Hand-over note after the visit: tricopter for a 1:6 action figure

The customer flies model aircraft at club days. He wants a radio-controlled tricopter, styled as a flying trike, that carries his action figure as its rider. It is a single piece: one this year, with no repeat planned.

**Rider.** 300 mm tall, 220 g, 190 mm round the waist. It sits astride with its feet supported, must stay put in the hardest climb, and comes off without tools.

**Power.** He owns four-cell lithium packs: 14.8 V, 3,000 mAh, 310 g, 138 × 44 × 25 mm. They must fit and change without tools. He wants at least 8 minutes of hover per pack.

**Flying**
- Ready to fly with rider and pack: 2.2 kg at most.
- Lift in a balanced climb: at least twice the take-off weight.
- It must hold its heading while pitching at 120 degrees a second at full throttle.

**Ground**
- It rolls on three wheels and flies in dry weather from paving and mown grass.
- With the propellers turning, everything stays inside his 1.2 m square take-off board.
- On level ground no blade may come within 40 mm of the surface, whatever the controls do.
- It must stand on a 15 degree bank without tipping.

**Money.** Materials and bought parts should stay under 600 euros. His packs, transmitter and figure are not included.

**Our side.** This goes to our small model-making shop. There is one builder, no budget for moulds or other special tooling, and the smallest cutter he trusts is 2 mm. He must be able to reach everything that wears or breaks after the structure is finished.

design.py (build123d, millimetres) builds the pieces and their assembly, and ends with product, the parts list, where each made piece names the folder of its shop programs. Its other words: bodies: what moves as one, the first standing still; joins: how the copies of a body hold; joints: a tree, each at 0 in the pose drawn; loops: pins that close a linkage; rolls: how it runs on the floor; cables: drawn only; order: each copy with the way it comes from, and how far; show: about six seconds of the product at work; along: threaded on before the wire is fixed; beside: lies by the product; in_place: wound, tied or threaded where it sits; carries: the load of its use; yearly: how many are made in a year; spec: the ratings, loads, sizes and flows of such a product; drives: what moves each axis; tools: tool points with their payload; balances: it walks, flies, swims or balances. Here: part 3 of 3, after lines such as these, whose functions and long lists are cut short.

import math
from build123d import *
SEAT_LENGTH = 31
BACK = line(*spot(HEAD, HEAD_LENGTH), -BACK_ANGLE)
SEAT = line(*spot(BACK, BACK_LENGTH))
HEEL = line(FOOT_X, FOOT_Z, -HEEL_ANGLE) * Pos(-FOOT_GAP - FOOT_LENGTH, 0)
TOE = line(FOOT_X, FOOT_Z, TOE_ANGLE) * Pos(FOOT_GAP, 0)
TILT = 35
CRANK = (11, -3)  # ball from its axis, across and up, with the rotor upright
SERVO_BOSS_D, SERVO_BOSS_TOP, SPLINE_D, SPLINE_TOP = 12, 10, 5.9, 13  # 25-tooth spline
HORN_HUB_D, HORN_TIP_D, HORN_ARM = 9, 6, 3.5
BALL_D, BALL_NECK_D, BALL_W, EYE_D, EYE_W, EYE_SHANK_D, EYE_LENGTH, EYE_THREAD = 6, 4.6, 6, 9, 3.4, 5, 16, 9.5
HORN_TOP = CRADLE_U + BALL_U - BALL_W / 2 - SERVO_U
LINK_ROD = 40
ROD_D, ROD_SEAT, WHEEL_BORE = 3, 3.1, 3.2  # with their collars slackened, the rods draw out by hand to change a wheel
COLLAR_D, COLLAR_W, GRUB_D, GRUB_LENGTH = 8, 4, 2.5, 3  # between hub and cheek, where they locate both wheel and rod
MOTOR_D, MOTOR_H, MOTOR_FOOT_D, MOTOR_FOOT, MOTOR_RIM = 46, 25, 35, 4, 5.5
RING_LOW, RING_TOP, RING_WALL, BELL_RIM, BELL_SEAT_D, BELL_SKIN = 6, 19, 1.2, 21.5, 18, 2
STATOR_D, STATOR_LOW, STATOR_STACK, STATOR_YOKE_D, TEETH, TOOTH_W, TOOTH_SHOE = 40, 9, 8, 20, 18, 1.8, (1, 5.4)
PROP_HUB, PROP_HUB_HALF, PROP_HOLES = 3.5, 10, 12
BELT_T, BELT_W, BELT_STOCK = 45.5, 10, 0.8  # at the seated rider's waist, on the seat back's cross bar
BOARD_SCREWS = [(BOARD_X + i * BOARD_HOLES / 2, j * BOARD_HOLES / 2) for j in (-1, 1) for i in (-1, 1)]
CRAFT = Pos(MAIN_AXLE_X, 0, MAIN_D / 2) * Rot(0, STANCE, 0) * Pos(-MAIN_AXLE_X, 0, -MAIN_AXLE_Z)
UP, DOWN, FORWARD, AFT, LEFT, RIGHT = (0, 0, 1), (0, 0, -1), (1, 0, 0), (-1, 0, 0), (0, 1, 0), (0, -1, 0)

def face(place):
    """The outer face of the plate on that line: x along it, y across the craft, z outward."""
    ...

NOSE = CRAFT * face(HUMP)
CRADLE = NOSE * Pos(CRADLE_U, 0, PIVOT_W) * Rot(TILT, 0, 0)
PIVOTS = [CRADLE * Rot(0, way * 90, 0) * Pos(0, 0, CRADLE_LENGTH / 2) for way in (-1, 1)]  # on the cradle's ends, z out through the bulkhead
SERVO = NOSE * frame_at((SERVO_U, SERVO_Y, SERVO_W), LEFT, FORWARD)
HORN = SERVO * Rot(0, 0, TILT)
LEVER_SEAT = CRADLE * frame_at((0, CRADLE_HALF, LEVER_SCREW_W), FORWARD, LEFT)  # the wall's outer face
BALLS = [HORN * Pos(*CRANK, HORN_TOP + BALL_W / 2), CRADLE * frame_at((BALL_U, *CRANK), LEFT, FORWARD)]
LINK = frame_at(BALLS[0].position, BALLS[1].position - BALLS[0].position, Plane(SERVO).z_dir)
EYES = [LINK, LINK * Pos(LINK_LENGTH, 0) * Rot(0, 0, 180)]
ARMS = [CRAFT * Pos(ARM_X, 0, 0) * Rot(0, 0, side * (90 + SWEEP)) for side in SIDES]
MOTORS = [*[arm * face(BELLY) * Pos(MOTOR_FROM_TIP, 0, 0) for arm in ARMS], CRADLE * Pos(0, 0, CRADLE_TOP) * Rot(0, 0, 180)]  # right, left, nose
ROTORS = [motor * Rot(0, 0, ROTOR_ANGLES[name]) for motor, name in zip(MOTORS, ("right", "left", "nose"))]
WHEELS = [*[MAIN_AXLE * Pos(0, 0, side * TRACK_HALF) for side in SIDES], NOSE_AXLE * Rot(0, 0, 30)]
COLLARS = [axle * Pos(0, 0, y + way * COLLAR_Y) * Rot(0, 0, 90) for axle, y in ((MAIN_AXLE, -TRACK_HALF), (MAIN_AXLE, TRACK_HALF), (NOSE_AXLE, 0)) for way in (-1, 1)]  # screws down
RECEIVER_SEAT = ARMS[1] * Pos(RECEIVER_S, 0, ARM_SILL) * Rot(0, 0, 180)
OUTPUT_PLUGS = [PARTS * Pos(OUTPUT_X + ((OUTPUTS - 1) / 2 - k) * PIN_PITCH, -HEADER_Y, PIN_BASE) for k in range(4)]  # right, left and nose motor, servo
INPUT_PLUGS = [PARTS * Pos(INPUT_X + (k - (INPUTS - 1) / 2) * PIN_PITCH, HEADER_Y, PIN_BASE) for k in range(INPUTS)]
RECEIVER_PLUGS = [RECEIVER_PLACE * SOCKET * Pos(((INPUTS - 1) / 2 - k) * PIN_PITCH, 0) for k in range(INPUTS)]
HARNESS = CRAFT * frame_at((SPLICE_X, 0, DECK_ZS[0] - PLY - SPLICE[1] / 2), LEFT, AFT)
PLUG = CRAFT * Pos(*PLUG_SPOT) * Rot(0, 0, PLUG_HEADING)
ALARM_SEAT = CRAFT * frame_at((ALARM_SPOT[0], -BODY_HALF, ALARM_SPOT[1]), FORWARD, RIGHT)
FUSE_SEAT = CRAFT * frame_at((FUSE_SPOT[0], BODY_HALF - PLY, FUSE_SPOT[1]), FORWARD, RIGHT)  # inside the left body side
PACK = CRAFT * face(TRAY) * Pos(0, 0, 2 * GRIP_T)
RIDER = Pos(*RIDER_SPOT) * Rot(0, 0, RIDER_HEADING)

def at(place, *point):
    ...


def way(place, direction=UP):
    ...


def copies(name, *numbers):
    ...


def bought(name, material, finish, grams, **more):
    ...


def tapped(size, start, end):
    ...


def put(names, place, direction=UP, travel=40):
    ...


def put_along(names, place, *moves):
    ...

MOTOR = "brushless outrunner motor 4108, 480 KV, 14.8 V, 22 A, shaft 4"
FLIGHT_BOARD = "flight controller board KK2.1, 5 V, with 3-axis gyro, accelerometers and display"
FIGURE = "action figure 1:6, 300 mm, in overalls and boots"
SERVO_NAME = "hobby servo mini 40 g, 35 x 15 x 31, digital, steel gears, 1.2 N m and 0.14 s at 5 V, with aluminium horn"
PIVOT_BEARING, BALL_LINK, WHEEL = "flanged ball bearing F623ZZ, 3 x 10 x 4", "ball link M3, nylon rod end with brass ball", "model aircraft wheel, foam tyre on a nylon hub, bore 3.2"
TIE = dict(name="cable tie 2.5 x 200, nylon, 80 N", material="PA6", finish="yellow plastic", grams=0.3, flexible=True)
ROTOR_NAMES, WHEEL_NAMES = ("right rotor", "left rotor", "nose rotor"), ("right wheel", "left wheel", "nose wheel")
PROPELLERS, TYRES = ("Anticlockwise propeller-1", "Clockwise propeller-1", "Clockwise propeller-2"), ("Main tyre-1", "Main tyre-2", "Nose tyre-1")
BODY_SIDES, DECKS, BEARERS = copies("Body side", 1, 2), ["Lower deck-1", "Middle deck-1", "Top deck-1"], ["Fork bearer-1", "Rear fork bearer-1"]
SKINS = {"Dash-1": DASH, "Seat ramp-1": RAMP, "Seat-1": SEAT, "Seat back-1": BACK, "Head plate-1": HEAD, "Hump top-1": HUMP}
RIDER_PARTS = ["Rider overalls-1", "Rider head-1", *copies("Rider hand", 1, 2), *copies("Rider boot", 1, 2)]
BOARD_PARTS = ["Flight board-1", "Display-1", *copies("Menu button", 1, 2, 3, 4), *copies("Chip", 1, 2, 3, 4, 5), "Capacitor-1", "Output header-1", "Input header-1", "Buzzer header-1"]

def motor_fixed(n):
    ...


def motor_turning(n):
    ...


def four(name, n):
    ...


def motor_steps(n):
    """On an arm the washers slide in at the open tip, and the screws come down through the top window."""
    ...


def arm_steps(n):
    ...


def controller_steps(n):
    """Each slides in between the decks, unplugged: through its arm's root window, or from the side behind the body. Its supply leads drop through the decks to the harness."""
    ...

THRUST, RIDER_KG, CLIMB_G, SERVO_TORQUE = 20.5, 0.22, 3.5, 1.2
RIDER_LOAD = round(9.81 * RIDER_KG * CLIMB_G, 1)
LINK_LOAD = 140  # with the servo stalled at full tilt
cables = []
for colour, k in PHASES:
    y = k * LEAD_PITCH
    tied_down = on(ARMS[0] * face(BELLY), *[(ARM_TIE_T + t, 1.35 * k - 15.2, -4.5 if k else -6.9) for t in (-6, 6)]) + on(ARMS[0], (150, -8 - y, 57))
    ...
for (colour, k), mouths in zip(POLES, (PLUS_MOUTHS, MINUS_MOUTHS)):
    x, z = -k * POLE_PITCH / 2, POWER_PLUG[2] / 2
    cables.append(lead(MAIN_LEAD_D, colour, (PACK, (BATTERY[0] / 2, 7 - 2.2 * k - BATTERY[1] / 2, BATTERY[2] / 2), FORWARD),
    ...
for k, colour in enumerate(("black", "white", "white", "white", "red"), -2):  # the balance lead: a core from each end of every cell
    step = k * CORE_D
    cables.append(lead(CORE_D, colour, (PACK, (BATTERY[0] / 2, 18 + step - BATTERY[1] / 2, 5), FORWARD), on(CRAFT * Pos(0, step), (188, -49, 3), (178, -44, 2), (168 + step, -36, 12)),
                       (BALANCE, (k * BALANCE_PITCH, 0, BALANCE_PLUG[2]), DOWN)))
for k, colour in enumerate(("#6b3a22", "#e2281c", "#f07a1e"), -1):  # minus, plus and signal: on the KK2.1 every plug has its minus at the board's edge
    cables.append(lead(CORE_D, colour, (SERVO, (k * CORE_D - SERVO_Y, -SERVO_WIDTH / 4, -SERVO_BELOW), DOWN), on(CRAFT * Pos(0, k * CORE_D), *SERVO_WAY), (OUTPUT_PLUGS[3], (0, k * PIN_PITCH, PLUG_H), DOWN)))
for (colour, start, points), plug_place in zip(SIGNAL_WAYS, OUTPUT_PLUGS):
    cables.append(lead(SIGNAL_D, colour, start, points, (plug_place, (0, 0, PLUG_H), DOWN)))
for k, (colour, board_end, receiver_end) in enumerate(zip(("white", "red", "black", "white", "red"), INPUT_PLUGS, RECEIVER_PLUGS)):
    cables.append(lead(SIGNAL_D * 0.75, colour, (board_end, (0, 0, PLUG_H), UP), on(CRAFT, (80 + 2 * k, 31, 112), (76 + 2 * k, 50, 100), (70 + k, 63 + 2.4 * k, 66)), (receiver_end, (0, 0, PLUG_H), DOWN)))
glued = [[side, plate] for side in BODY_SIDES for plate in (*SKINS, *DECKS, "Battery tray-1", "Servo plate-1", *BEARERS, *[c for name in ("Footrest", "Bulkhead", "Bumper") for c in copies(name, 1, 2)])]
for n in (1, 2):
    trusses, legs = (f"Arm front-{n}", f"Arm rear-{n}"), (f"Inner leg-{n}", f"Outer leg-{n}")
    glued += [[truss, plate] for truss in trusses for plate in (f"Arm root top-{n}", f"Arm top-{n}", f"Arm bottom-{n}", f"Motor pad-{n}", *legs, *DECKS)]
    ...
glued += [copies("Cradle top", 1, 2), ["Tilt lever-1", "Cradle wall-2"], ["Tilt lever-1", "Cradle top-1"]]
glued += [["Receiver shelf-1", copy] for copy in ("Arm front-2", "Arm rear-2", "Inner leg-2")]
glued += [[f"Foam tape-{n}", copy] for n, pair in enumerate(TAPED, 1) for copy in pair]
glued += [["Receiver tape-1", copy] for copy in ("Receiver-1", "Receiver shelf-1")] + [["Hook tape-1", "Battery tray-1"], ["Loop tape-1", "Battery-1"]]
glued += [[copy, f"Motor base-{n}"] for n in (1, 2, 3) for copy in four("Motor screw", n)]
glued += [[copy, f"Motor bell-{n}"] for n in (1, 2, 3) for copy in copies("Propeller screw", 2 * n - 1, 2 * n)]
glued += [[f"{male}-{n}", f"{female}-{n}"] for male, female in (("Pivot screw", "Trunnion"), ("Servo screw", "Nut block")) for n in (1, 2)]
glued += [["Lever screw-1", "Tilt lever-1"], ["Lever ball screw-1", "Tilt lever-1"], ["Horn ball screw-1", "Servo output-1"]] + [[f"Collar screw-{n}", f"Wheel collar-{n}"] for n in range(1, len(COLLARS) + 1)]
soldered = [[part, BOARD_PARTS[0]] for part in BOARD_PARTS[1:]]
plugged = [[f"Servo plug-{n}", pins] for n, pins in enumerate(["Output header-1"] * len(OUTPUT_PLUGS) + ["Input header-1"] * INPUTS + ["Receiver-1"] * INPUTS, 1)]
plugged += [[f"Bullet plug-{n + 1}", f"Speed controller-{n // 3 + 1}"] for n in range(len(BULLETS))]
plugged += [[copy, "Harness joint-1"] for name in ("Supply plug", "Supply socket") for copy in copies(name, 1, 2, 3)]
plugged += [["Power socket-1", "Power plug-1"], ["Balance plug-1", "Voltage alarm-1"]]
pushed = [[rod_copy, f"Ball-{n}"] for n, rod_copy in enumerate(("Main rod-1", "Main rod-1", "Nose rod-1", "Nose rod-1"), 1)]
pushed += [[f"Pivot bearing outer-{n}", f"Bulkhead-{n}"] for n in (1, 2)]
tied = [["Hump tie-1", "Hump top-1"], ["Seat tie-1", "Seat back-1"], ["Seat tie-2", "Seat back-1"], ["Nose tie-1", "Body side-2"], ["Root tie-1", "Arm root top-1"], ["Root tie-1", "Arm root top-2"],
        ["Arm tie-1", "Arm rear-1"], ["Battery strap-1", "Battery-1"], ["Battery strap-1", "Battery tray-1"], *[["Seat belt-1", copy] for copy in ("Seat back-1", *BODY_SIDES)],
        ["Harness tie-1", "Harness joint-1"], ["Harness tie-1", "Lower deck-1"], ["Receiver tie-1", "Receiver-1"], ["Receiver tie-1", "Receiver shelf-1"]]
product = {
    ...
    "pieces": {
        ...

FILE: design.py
        "Motor magnet ring": bought(MOTOR, "steel", "black paint", 27),
        "Motor bell": bought(MOTOR, "aluminium", "#c4161c paint", 8, threads=[tapped(3, (x, 0, MOTOR_H), (x, 0, RING_TOP)) for x in (-PROP_HOLES / 2, PROP_HOLES / 2)]),
        "Clockwise propeller": bought("carbon propeller 16 x 5.5, clockwise", "carbon composite", "#33373d plastic", 27),
        "Anticlockwise propeller": bought("carbon propeller 16 x 5.5, anticlockwise", "carbon composite", "#33373d plastic", 27),
        "Servo case": bought(SERVO_NAME, "PA6-GF30", "black plastic", 37),
        "Servo output": bought(SERVO_NAME, "aluminium", "blackened steel", 3, threads=[tapped(3, (*CRANK, HORN_TOP), (*CRANK, HORN_TOP - HORN_ARM))]),
        "Link ball": bought(BALL_LINK, "brass", "brass", 0.7),
        "Link eye": bought(BALL_LINK, "PA6", "black plastic", 0.4, threads=[tapped(3, (EYE_LENGTH, 0, 0), (EYE_LENGTH - EYE_THREAD, 0, 0))]),
        "Link rod": {"bought": f"ROD M3x{LINK_ROD}"},
        "Pivot bearing outer": bought(PIVOT_BEARING, "steel", "steel", 1.4),
        "Pivot bearing inner": bought(PIVOT_BEARING, "steel", "steel", 0.4),
        "Wheel hub": bought(WHEEL, "PA6", "#7d8b9c plastic", 18),
        "Main tyre": bought(WHEEL, "foam", "black rubber", 24),
        "Nose tyre": bought(WHEEL, "foam", "black rubber", 14),
        "Wheel collar": bought("wheel collar 3.1 x 8 x 4, tapped M2.5", "brass", "brass", 1.3, threads=[tapped(GRUB_D, (COLLAR_D / 2, 0, 0), (ROD_SEAT / 2, 0, 0))]),
        "Main rod": bought("pultruded carbon rod 3 mm, cut to length", "carbon composite", "black plastic", 8.5),
        "Nose rod": bought("pultruded carbon rod 3 mm, short length", "carbon composite", "black plastic", 3.4),
        "Ball": bought("foam practice golf ball 42 mm, pierced", "foam", "#f7e017 plastic", 6),
        "Flight board": bought(FLIGHT_BOARD, "FR4", "#1f7a4d plastic", 10),
        "Display": bought(FLIGHT_BOARD, "glass", "#5d6b4c plastic", 7),
        "Menu button": bought(FLIGHT_BOARD, "PA6", "black plastic", 0.2),
        "Chip": bought(FLIGHT_BOARD, "epoxy", "black plastic", 0.1),
        "Capacitor": bought(FLIGHT_BOARD, "epoxy", "#e0a030 plastic", 0.3),
        "Output header": bought(FLIGHT_BOARD, "PA6", "black plastic", 1.6),
        "Input header": bought(FLIGHT_BOARD, "PA6", "black plastic", 1),
        "Buzzer header": bought(FLIGHT_BOARD, "PA6", "red plastic", 0.1),
        "Servo plug": bought("servo lead plug, 3 poles, 2.54 mm, keyed, 3 A", "PA6", "black plastic", 0.5),
        "Receiver": bought("radio receiver 2.4 GHz, 6 channels, 5 V", "PC", "#f57c0a plastic", 10),
        "Speed controller": bought("brushless speed controller 30 A, 2 to 4 cells, with 5 V 3 A switching regulator, set for multirotors: low-voltage cut-off off", "FR4", "#b01818 plastic", 28),
        **{name: bought("bullet connector 3.5 mm, male, slit spring pin, 40 A, sleeved", "brass", finish, 0.8) for name, finish in (("Bullet plug", "black rubber"), ("Supply plug", "red rubber"))},
        "Supply socket": bought("bullet connector 3.5 mm, female, 40 A, sleeved", "brass", "black rubber", 0.8),
        "Battery": bought("lithium polymer battery pack 4S, 14.8 V, 3000 mAh, 30 C, 138 x 44 x 25 (27 thick at most), with balance lead", "lithium polymer cells", "#23246e plastic", 310),
        "Power plug": bought("T plug, male, 60 A, 75 A in bursts", "PA6", "red plastic", 2.5),
        "Power socket": bought("T plug, female, 60 A, 75 A in bursts", "PA6", "red plastic", 2.5),
        "Harness joint": bought("power breakout harness, 12 AWG to three pairs of 3.5 mm bullet connectors, 90 A, sleeved", "copper", "black rubber", 16),
        "Main fuse": bought("strip fuse MIDI 80 A, 32 V, bolted to two crimped M5 lugs, sleeved", "copper", "black rubber", 14),
        "Voltage alarm": bought("low-voltage alarm with buzzers, 2 to 8 cells", "FR4", "#b9bec4 plastic", 9),
        "Balance plug": bought("balance plug JST XH, 5 poles, 2.5 mm, 3 A", "PA6", "white plastic", 0.4),
        "Foam tape": bought("double-sided foam tape 1 mm, 16 x 16", "foam", "white plastic", 0.1),
        "Receiver tape": bought("double-sided foam tape 1 mm, 16 x 42", "foam", "white plastic", 0.2),
        "Battery strap": bought("hook-and-loop strap 16 x 200", "webbing", "black fabric", 3, flexible=True),
        "Hook tape": bought("self-adhesive hook tape, low profile, 30 x 56", "webbing", "black fabric", 0.7),
        "Loop tape": bought("self-adhesive loop tape, low profile, 30 x 56", "webbing", "black fabric", 0.6),
        "Seat belt": bought("hook-and-loop strap 10 x 250, thin, back to back", "webbing", "#f0ebdd fabric", 1.5, flexible=True),
        **{name: bought(**TIE) for name in ("Hump tie", "Seat tie", "Nose tie", "Root tie", "Arm tie", "Harness tie", "Receiver tie")},
        "Rider overalls": bought(FIGURE, "fabric", "black fabric", 185, prop=True),  # the overalls with the jointed plastic body in them
        "Rider head": bought(FIGURE, "PVC", "#e3a583 plastic", 15, prop=True),
        "Rider hand": bought(FIGURE, "PVC", "#e3a583 plastic", 3, prop=True),
        "Rider boot": bought(FIGURE, "PVC", "black plastic", 7, prop=True),
        "Board spacer": bought("round spacer M3 x 5, bore 3.2, outside 6, nylon", "PA6", "white plastic", 0.1),
        "Board screw": {"bought": "ISO7045 M3x16"}, "Board washer": {"bought": "ISO7089 M3"}, "Board nut": {"bought": "ISO10511 M3"},
        "Motor screw": {"bought": "ISO7380 M3x10", "finish": "zinc steel"}, "Motor washer": {"bought": "ISO7089 M3"},
        "Propeller screw": {"bought": "ISO4762 M3x8", "finish": "zinc steel"}, "Collar screw": {"bought": "ISO4026 M2.5x3"},
        "Pivot screw": {"bought": "ISO4762 M3x10", "finish": "zinc steel"}, "Pivot washer": {"bought": "ISO7089 M3"},
        "Lever screw": {"bought": "ISO7045 M3x8"}, "Lever washer": {"bought": "ISO7089 M3"}, "Lever ball screw": {"bought": "ISO4762 M3x12"},
        "Servo screw": {"bought": "ISO4762 M3x12"}, "Horn ball screw": {"bought": "ISO4762 M3x10"}, "Lock nut": {"bought": "ISO4032 M3"},
    },
    "bodies": {
        "frame": BODY_SIDES,
        "cradle": [*[c for name in ("Cradle top", "Cradle wall", "Cradle end", "Trunnion", "Pivot bearing inner", "Pivot washer", "Pivot screw") for c in copies(name, 1, 2)],
                   "Tilt lever-1", "Lever washer-1", "Lever screw-1", "Link ball-2", "Lever ball screw-1", *motor_fixed(3), *four("Motor washer", 3), *four("Motor screw", 3)],
        "horn": ["Servo output-1", "Link ball-1", "Horn ball screw-1"],
        "link": [*copies("Link eye", 1, 2), *copies("Lock nut", 1, 2), "Link rod-1"],
        **{name: [*motor_turning(n), PROPELLERS[n - 1], *copies("Propeller screw", 2 * n - 1, 2 * n)] for n, name in enumerate(ROTOR_NAMES, 1)},
        **{name: [f"Wheel hub-{n}", TYRES[n - 1]] for n, name in enumerate(WHEEL_NAMES, 1)},
    },
    "joins": [[*pair, how] for how, pairs in (("glue", glued), ("solder", soldered), ("press", plugged + pushed), ("tie", tied)) for pair in pairs],
    "joints": [
        {"name": "nose tilt", "type": "hinge", "on": "frame", "moves": "cradle", "at": at(CRADLE), "axis": way(NOSE, AFT), "range": [0, 2 * TILT]},
        {"name": "servo", "type": "hinge", "on": "frame", "moves": "horn", "at": at(HORN, 0, 0, SERVO_BOSS_TOP), "axis": way(NOSE, AFT), "range": [0, 2 * TILT]},
        {"name": "link", "type": "hinge", "on": "horn", "moves": "link", "at": at(BALLS[0]), "axis": way(NOSE, AFT)},
        *[{"name": name, "type": "hinge", "on": carrier, "moves": name, "at": at(motor, 0, 0, STATOR_LOW), "axis": way(motor, spin)}
          for name, carrier, motor, spin in zip(ROTOR_NAMES, ("frame", "frame", "cradle"), MOTORS, (DOWN, UP, DOWN))],
        *[{"name": name, "type": "hinge", "on": "frame", "moves": name, "at": at(wheel), "axis": list(LEFT)} for name, wheel in zip(WHEEL_NAMES, WHEELS)],
    ],
    "loops": [{"between": ["link", "cradle"], "at": at(BALLS[1]), "axis": way(NOSE, AFT)}],
    "drives": [
        {"joint": "servo", "by": ["Servo case-1", "Servo output-1"], "rated": 0.4, "peak": SERVO_TORQUE, "speed": 430},
        # 480 KV is 0.02 N m an ampere: 15 A for good, 22 A at the most; 5,100 rpm with this propeller
        *[{"joint": name, "by": [f"Motor stator-{n}", f"Motor magnet ring-{n}"], "rated": 0.29, "peak": 0.42, "speed": 30600} for n, name in enumerate(ROTOR_NAMES, 1)],
    ],
    "tools": [{"on": "Seat-1", "at": at(CRAFT * face(SEAT), SEAT_LENGTH / 2), "payload_kg": RIDER_KG}],
    "carries": [{"on": ["Seat-1"], "newtons": RIDER_LOAD}],
    "balances": True,
    "beside": copies("Rider boot", 1, 2),
    "rolls": {"along": list(FORWARD), "wheels": [list(pair) for pair in zip(WHEEL_NAMES, TYRES)]},
    "cables": cables,
    "order": [
        {"put": ["Body side-1"]}, put("Battery tray-1", CRAFT, LEFT), put("Body side-2", CRAFT, LEFT),
        put_along("Footrest-1", CRAFT * face(HEEL), (0, 0, 8), (0, -100, 0)), put_along("Footrest-2", CRAFT * face(TOE), (0, 0, 9), (0, -100, 0)),
        *[put(name, CRAFT * face(edge), travel=10 if name in ("Dash-1", "Seat ramp-1", "Seat-1") else 40) for name, edge in SKINS.items()],
        put(copies("Bulkhead", 1, 2), NOSE), put(copies("Bumper", 1, 2), CRAFT, FORWARD),
        {"group": "servo plate", "steps": [{"put": ["Servo plate-1"]}, put(copies("Nut block", 1, 2), NOSE, AFT)]},
        put("@servo plate", NOSE, DOWN, 60), put(BEARERS, CRAFT, DOWN), put(copies("Fork cheek", 1, 2), CRAFT, DOWN),

        *[put(deck, CRAFT, AFT, 50) for deck in DECKS],
        *[step for n, name in enumerate(("right arm", "left arm"), 1) for step in ({"group": name, "steps": arm_steps(n)}, put(f"@{name}", ARMS[n - 1], FORWARD, 60))],
        # The airframe is now glued; what follows goes in through its openings, and comes out again without breaking glue
        {"group": "tilt link", "steps": [{"put": ["Link rod-1"]}, *[put(names, eye_place, AFT) for n, eye_place in enumerate(EYES, 1) for names in (f"Lock nut-{n}", [f"Link eye-{n}", f"Link ball-{n}"])]]},
        {"group": "cradle", "steps": [
            {"put": ["Cradle wall-1"]}, put(copies("Cradle end", 1, 2), CRADLE, LEFT), put("Cradle wall-2", CRADLE, LEFT), put("Cradle top-1", CRADLE), put("Cradle top-2", CRADLE),
            *[put(f"Trunnion-{n}", pivot) for n, pivot in enumerate(PIVOTS, 1)], put("Tilt lever-1", CRADLE, DOWN), put("Lever washer-1", LEVER_SEAT), put("Lever screw-1", LEVER_SEAT),
            *motor_steps(3), put("@tilt link", EYES[1], FORWARD, 70), put("Lever ball screw-1", CRADLE, FORWARD)]},
        *[put_along([f"Pivot bearing outer-{n}", f"Pivot bearing inner-{n}"], NOSE, (inward, 0, 0), (0, 0, 40)) for n, inward in ((1, 6), (2, -6))],
        put("@cradle", NOSE, travel=90), *[put(f"{name}-{n}", pivot, travel=14) for name in ("Pivot washer", "Pivot screw") for n, pivot in enumerate(PIVOTS, 1)],
        # The servo comes from below, with its horn set on the bench; its three screws come from the front, through the rear fork bearer's arches
        put(["Servo case-1", "Servo output-1"], NOSE, DOWN), put(copies("Servo screw", 1, 2), SERVO, travel=70), put("Horn ball screw-1", SERVO, travel=70),
        *motor_steps(1), *motor_steps(2), *[step for n in (1, 2, 3) for step in controller_steps(n)], put("Harness joint-1", CRAFT, DOWN),
        *[put(copies(name, 1, 2, 3), HARNESS, travel=20) for name in ("Supply plug", "Supply socket")],
        put(four("Board spacer", 1), CRAFT), put(BOARD_PARTS, CRAFT), put(four("Board screw", 1), CRAFT),
        *[put_along(copy, CRAFT, (0, 0, -7), (0, math.copysign(60, y), 0)) for name in ("Board washer", "Board nut") for copy, (_, y) in zip(four(name, 1), BOARD_SCREWS)],
        *[put([f"Wheel hub-{n}", TYRES[n - 1]], CRAFT, DOWN, 70) for n in (1, 2, 3)],
        put([f"Wheel collar-{n}" for n in range(1, len(COLLARS) + 1)], CRAFT, DOWN, 70), put("Main rod-1", CRAFT, RIGHT, 550), put("Nose rod-1", CRAFT, RIGHT, 200),
        put([f"Collar screw-{n}" for n in range(1, len(COLLARS) + 1)], CRAFT, DOWN, 60), put(copies("Ball", 1, 3), CRAFT, RIGHT, 50), put(copies("Ball", 2, 4), CRAFT, LEFT, 50),
        put_along("Receiver tape-1", RECEIVER_SEAT, (0, 0, 3), (0, 50, 0)), put_along("Receiver-1", RECEIVER_SEAT, (0, 0, 0.6), (0, 50, 0)),
        *[put_along(f"Bullet plug-{n}", ARMS[(n - 1) // 3], (14, 0, 0), (0, 0, 60)) for n in range(1, 7)],
        *[put_along(f"Bullet plug-{n}", CRAFT, (12, 0, 0), (0, 0, 11), (50, 0, 0)) for n in (7, 8, 9)],
        *[put(f"Servo plug-{n}", place, travel=20) for n, place in enumerate(OUTPUT_PLUGS + INPUT_PLUGS + RECEIVER_PLUGS, 1)],
        *[put_along(copy, FUSE_SEAT, (0, 0, 3), (0, -60, 0)) for copy in ("Foam tape-5", "Main fuse-1")],
        put("Foam tape-4", ALARM_SEAT), put("Voltage alarm-1", ALARM_SEAT), put_along("Hook tape-1", PACK, (0, 0, 5), (0, -70, 0)),
        {"group": "pack", "steps": [{"put": ["Battery-1"]}, put("Loop tape-1", PACK, DOWN)]}, put_along("@pack", PACK, (0, 0, 2), (0, -110, 0)),
        {"put": ["Battery strap-1", "Seat belt-1"], "in_place": "wound"},
        put_along("Balance plug-1", CRAFT, (7, 0, 0), (0, 0, -40)),
        {"put": ["Hump tie-1", *copies("Seat tie", 1, 2), "Nose tie-1", "Root tie-1", "Arm tie-1", "Harness tie-1", "Receiver tie-1"], "in_place": "tied"},
        *[step for n, rotor in enumerate(ROTORS, 1) for step in (put(PROPELLERS[n - 1], rotor, travel=15), put(copies("Propeller screw", 2 * n - 1, 2 * n), rotor, travel=15))],
        put("Power plug-1", CRAFT, DOWN, 20), put("Power socket-1", PLUG, RIGHT, 20), put(RIDER_PARTS, RIDER, FORWARD, 80),
    ],
    "show": [
        {"move": {"servo": TILT}, "seconds": 0.8},
        {"move": {name: 720 for name in ROTOR_NAMES}, "seconds": 1.2, "steady": True},
        {"move": {**{name: 1800 for name in ROTOR_NAMES}, "servo": 2 * TILT}, "seconds": 1.2, "steady": True},
        {"move": {**{name: 3240 for name in ROTOR_NAMES}, "servo": 0}, "seconds": 1.6, "steady": True},
        {"move": {**{name: 4320 for name in ROTOR_NAMES}, "servo": TILT}, "seconds": 1.2, "steady": True},
    ],
    "spec": {"grams": 1680, "volts": 14.8, "watts": 960,
             "loads": [*[{"on": f"Motor base-{n}", "newtons": THRUST, "way": way(motor, lift), "at": at(motor)} for n, (motor, lift) in enumerate(zip(MOTORS, (DOWN, DOWN, UP)), 1)],
                       {"on": "Tilt lever-1", "newtons": LINK_LOAD, "way": way(LINK, AFT), "at": at(BALLS[1])},
                       {"on": "Seat back-1", "newtons": RIDER_LOAD, "way": way(CRAFT * face(BACK)), "at": at(CRAFT * face(BACK), BELT_T)}]},
}
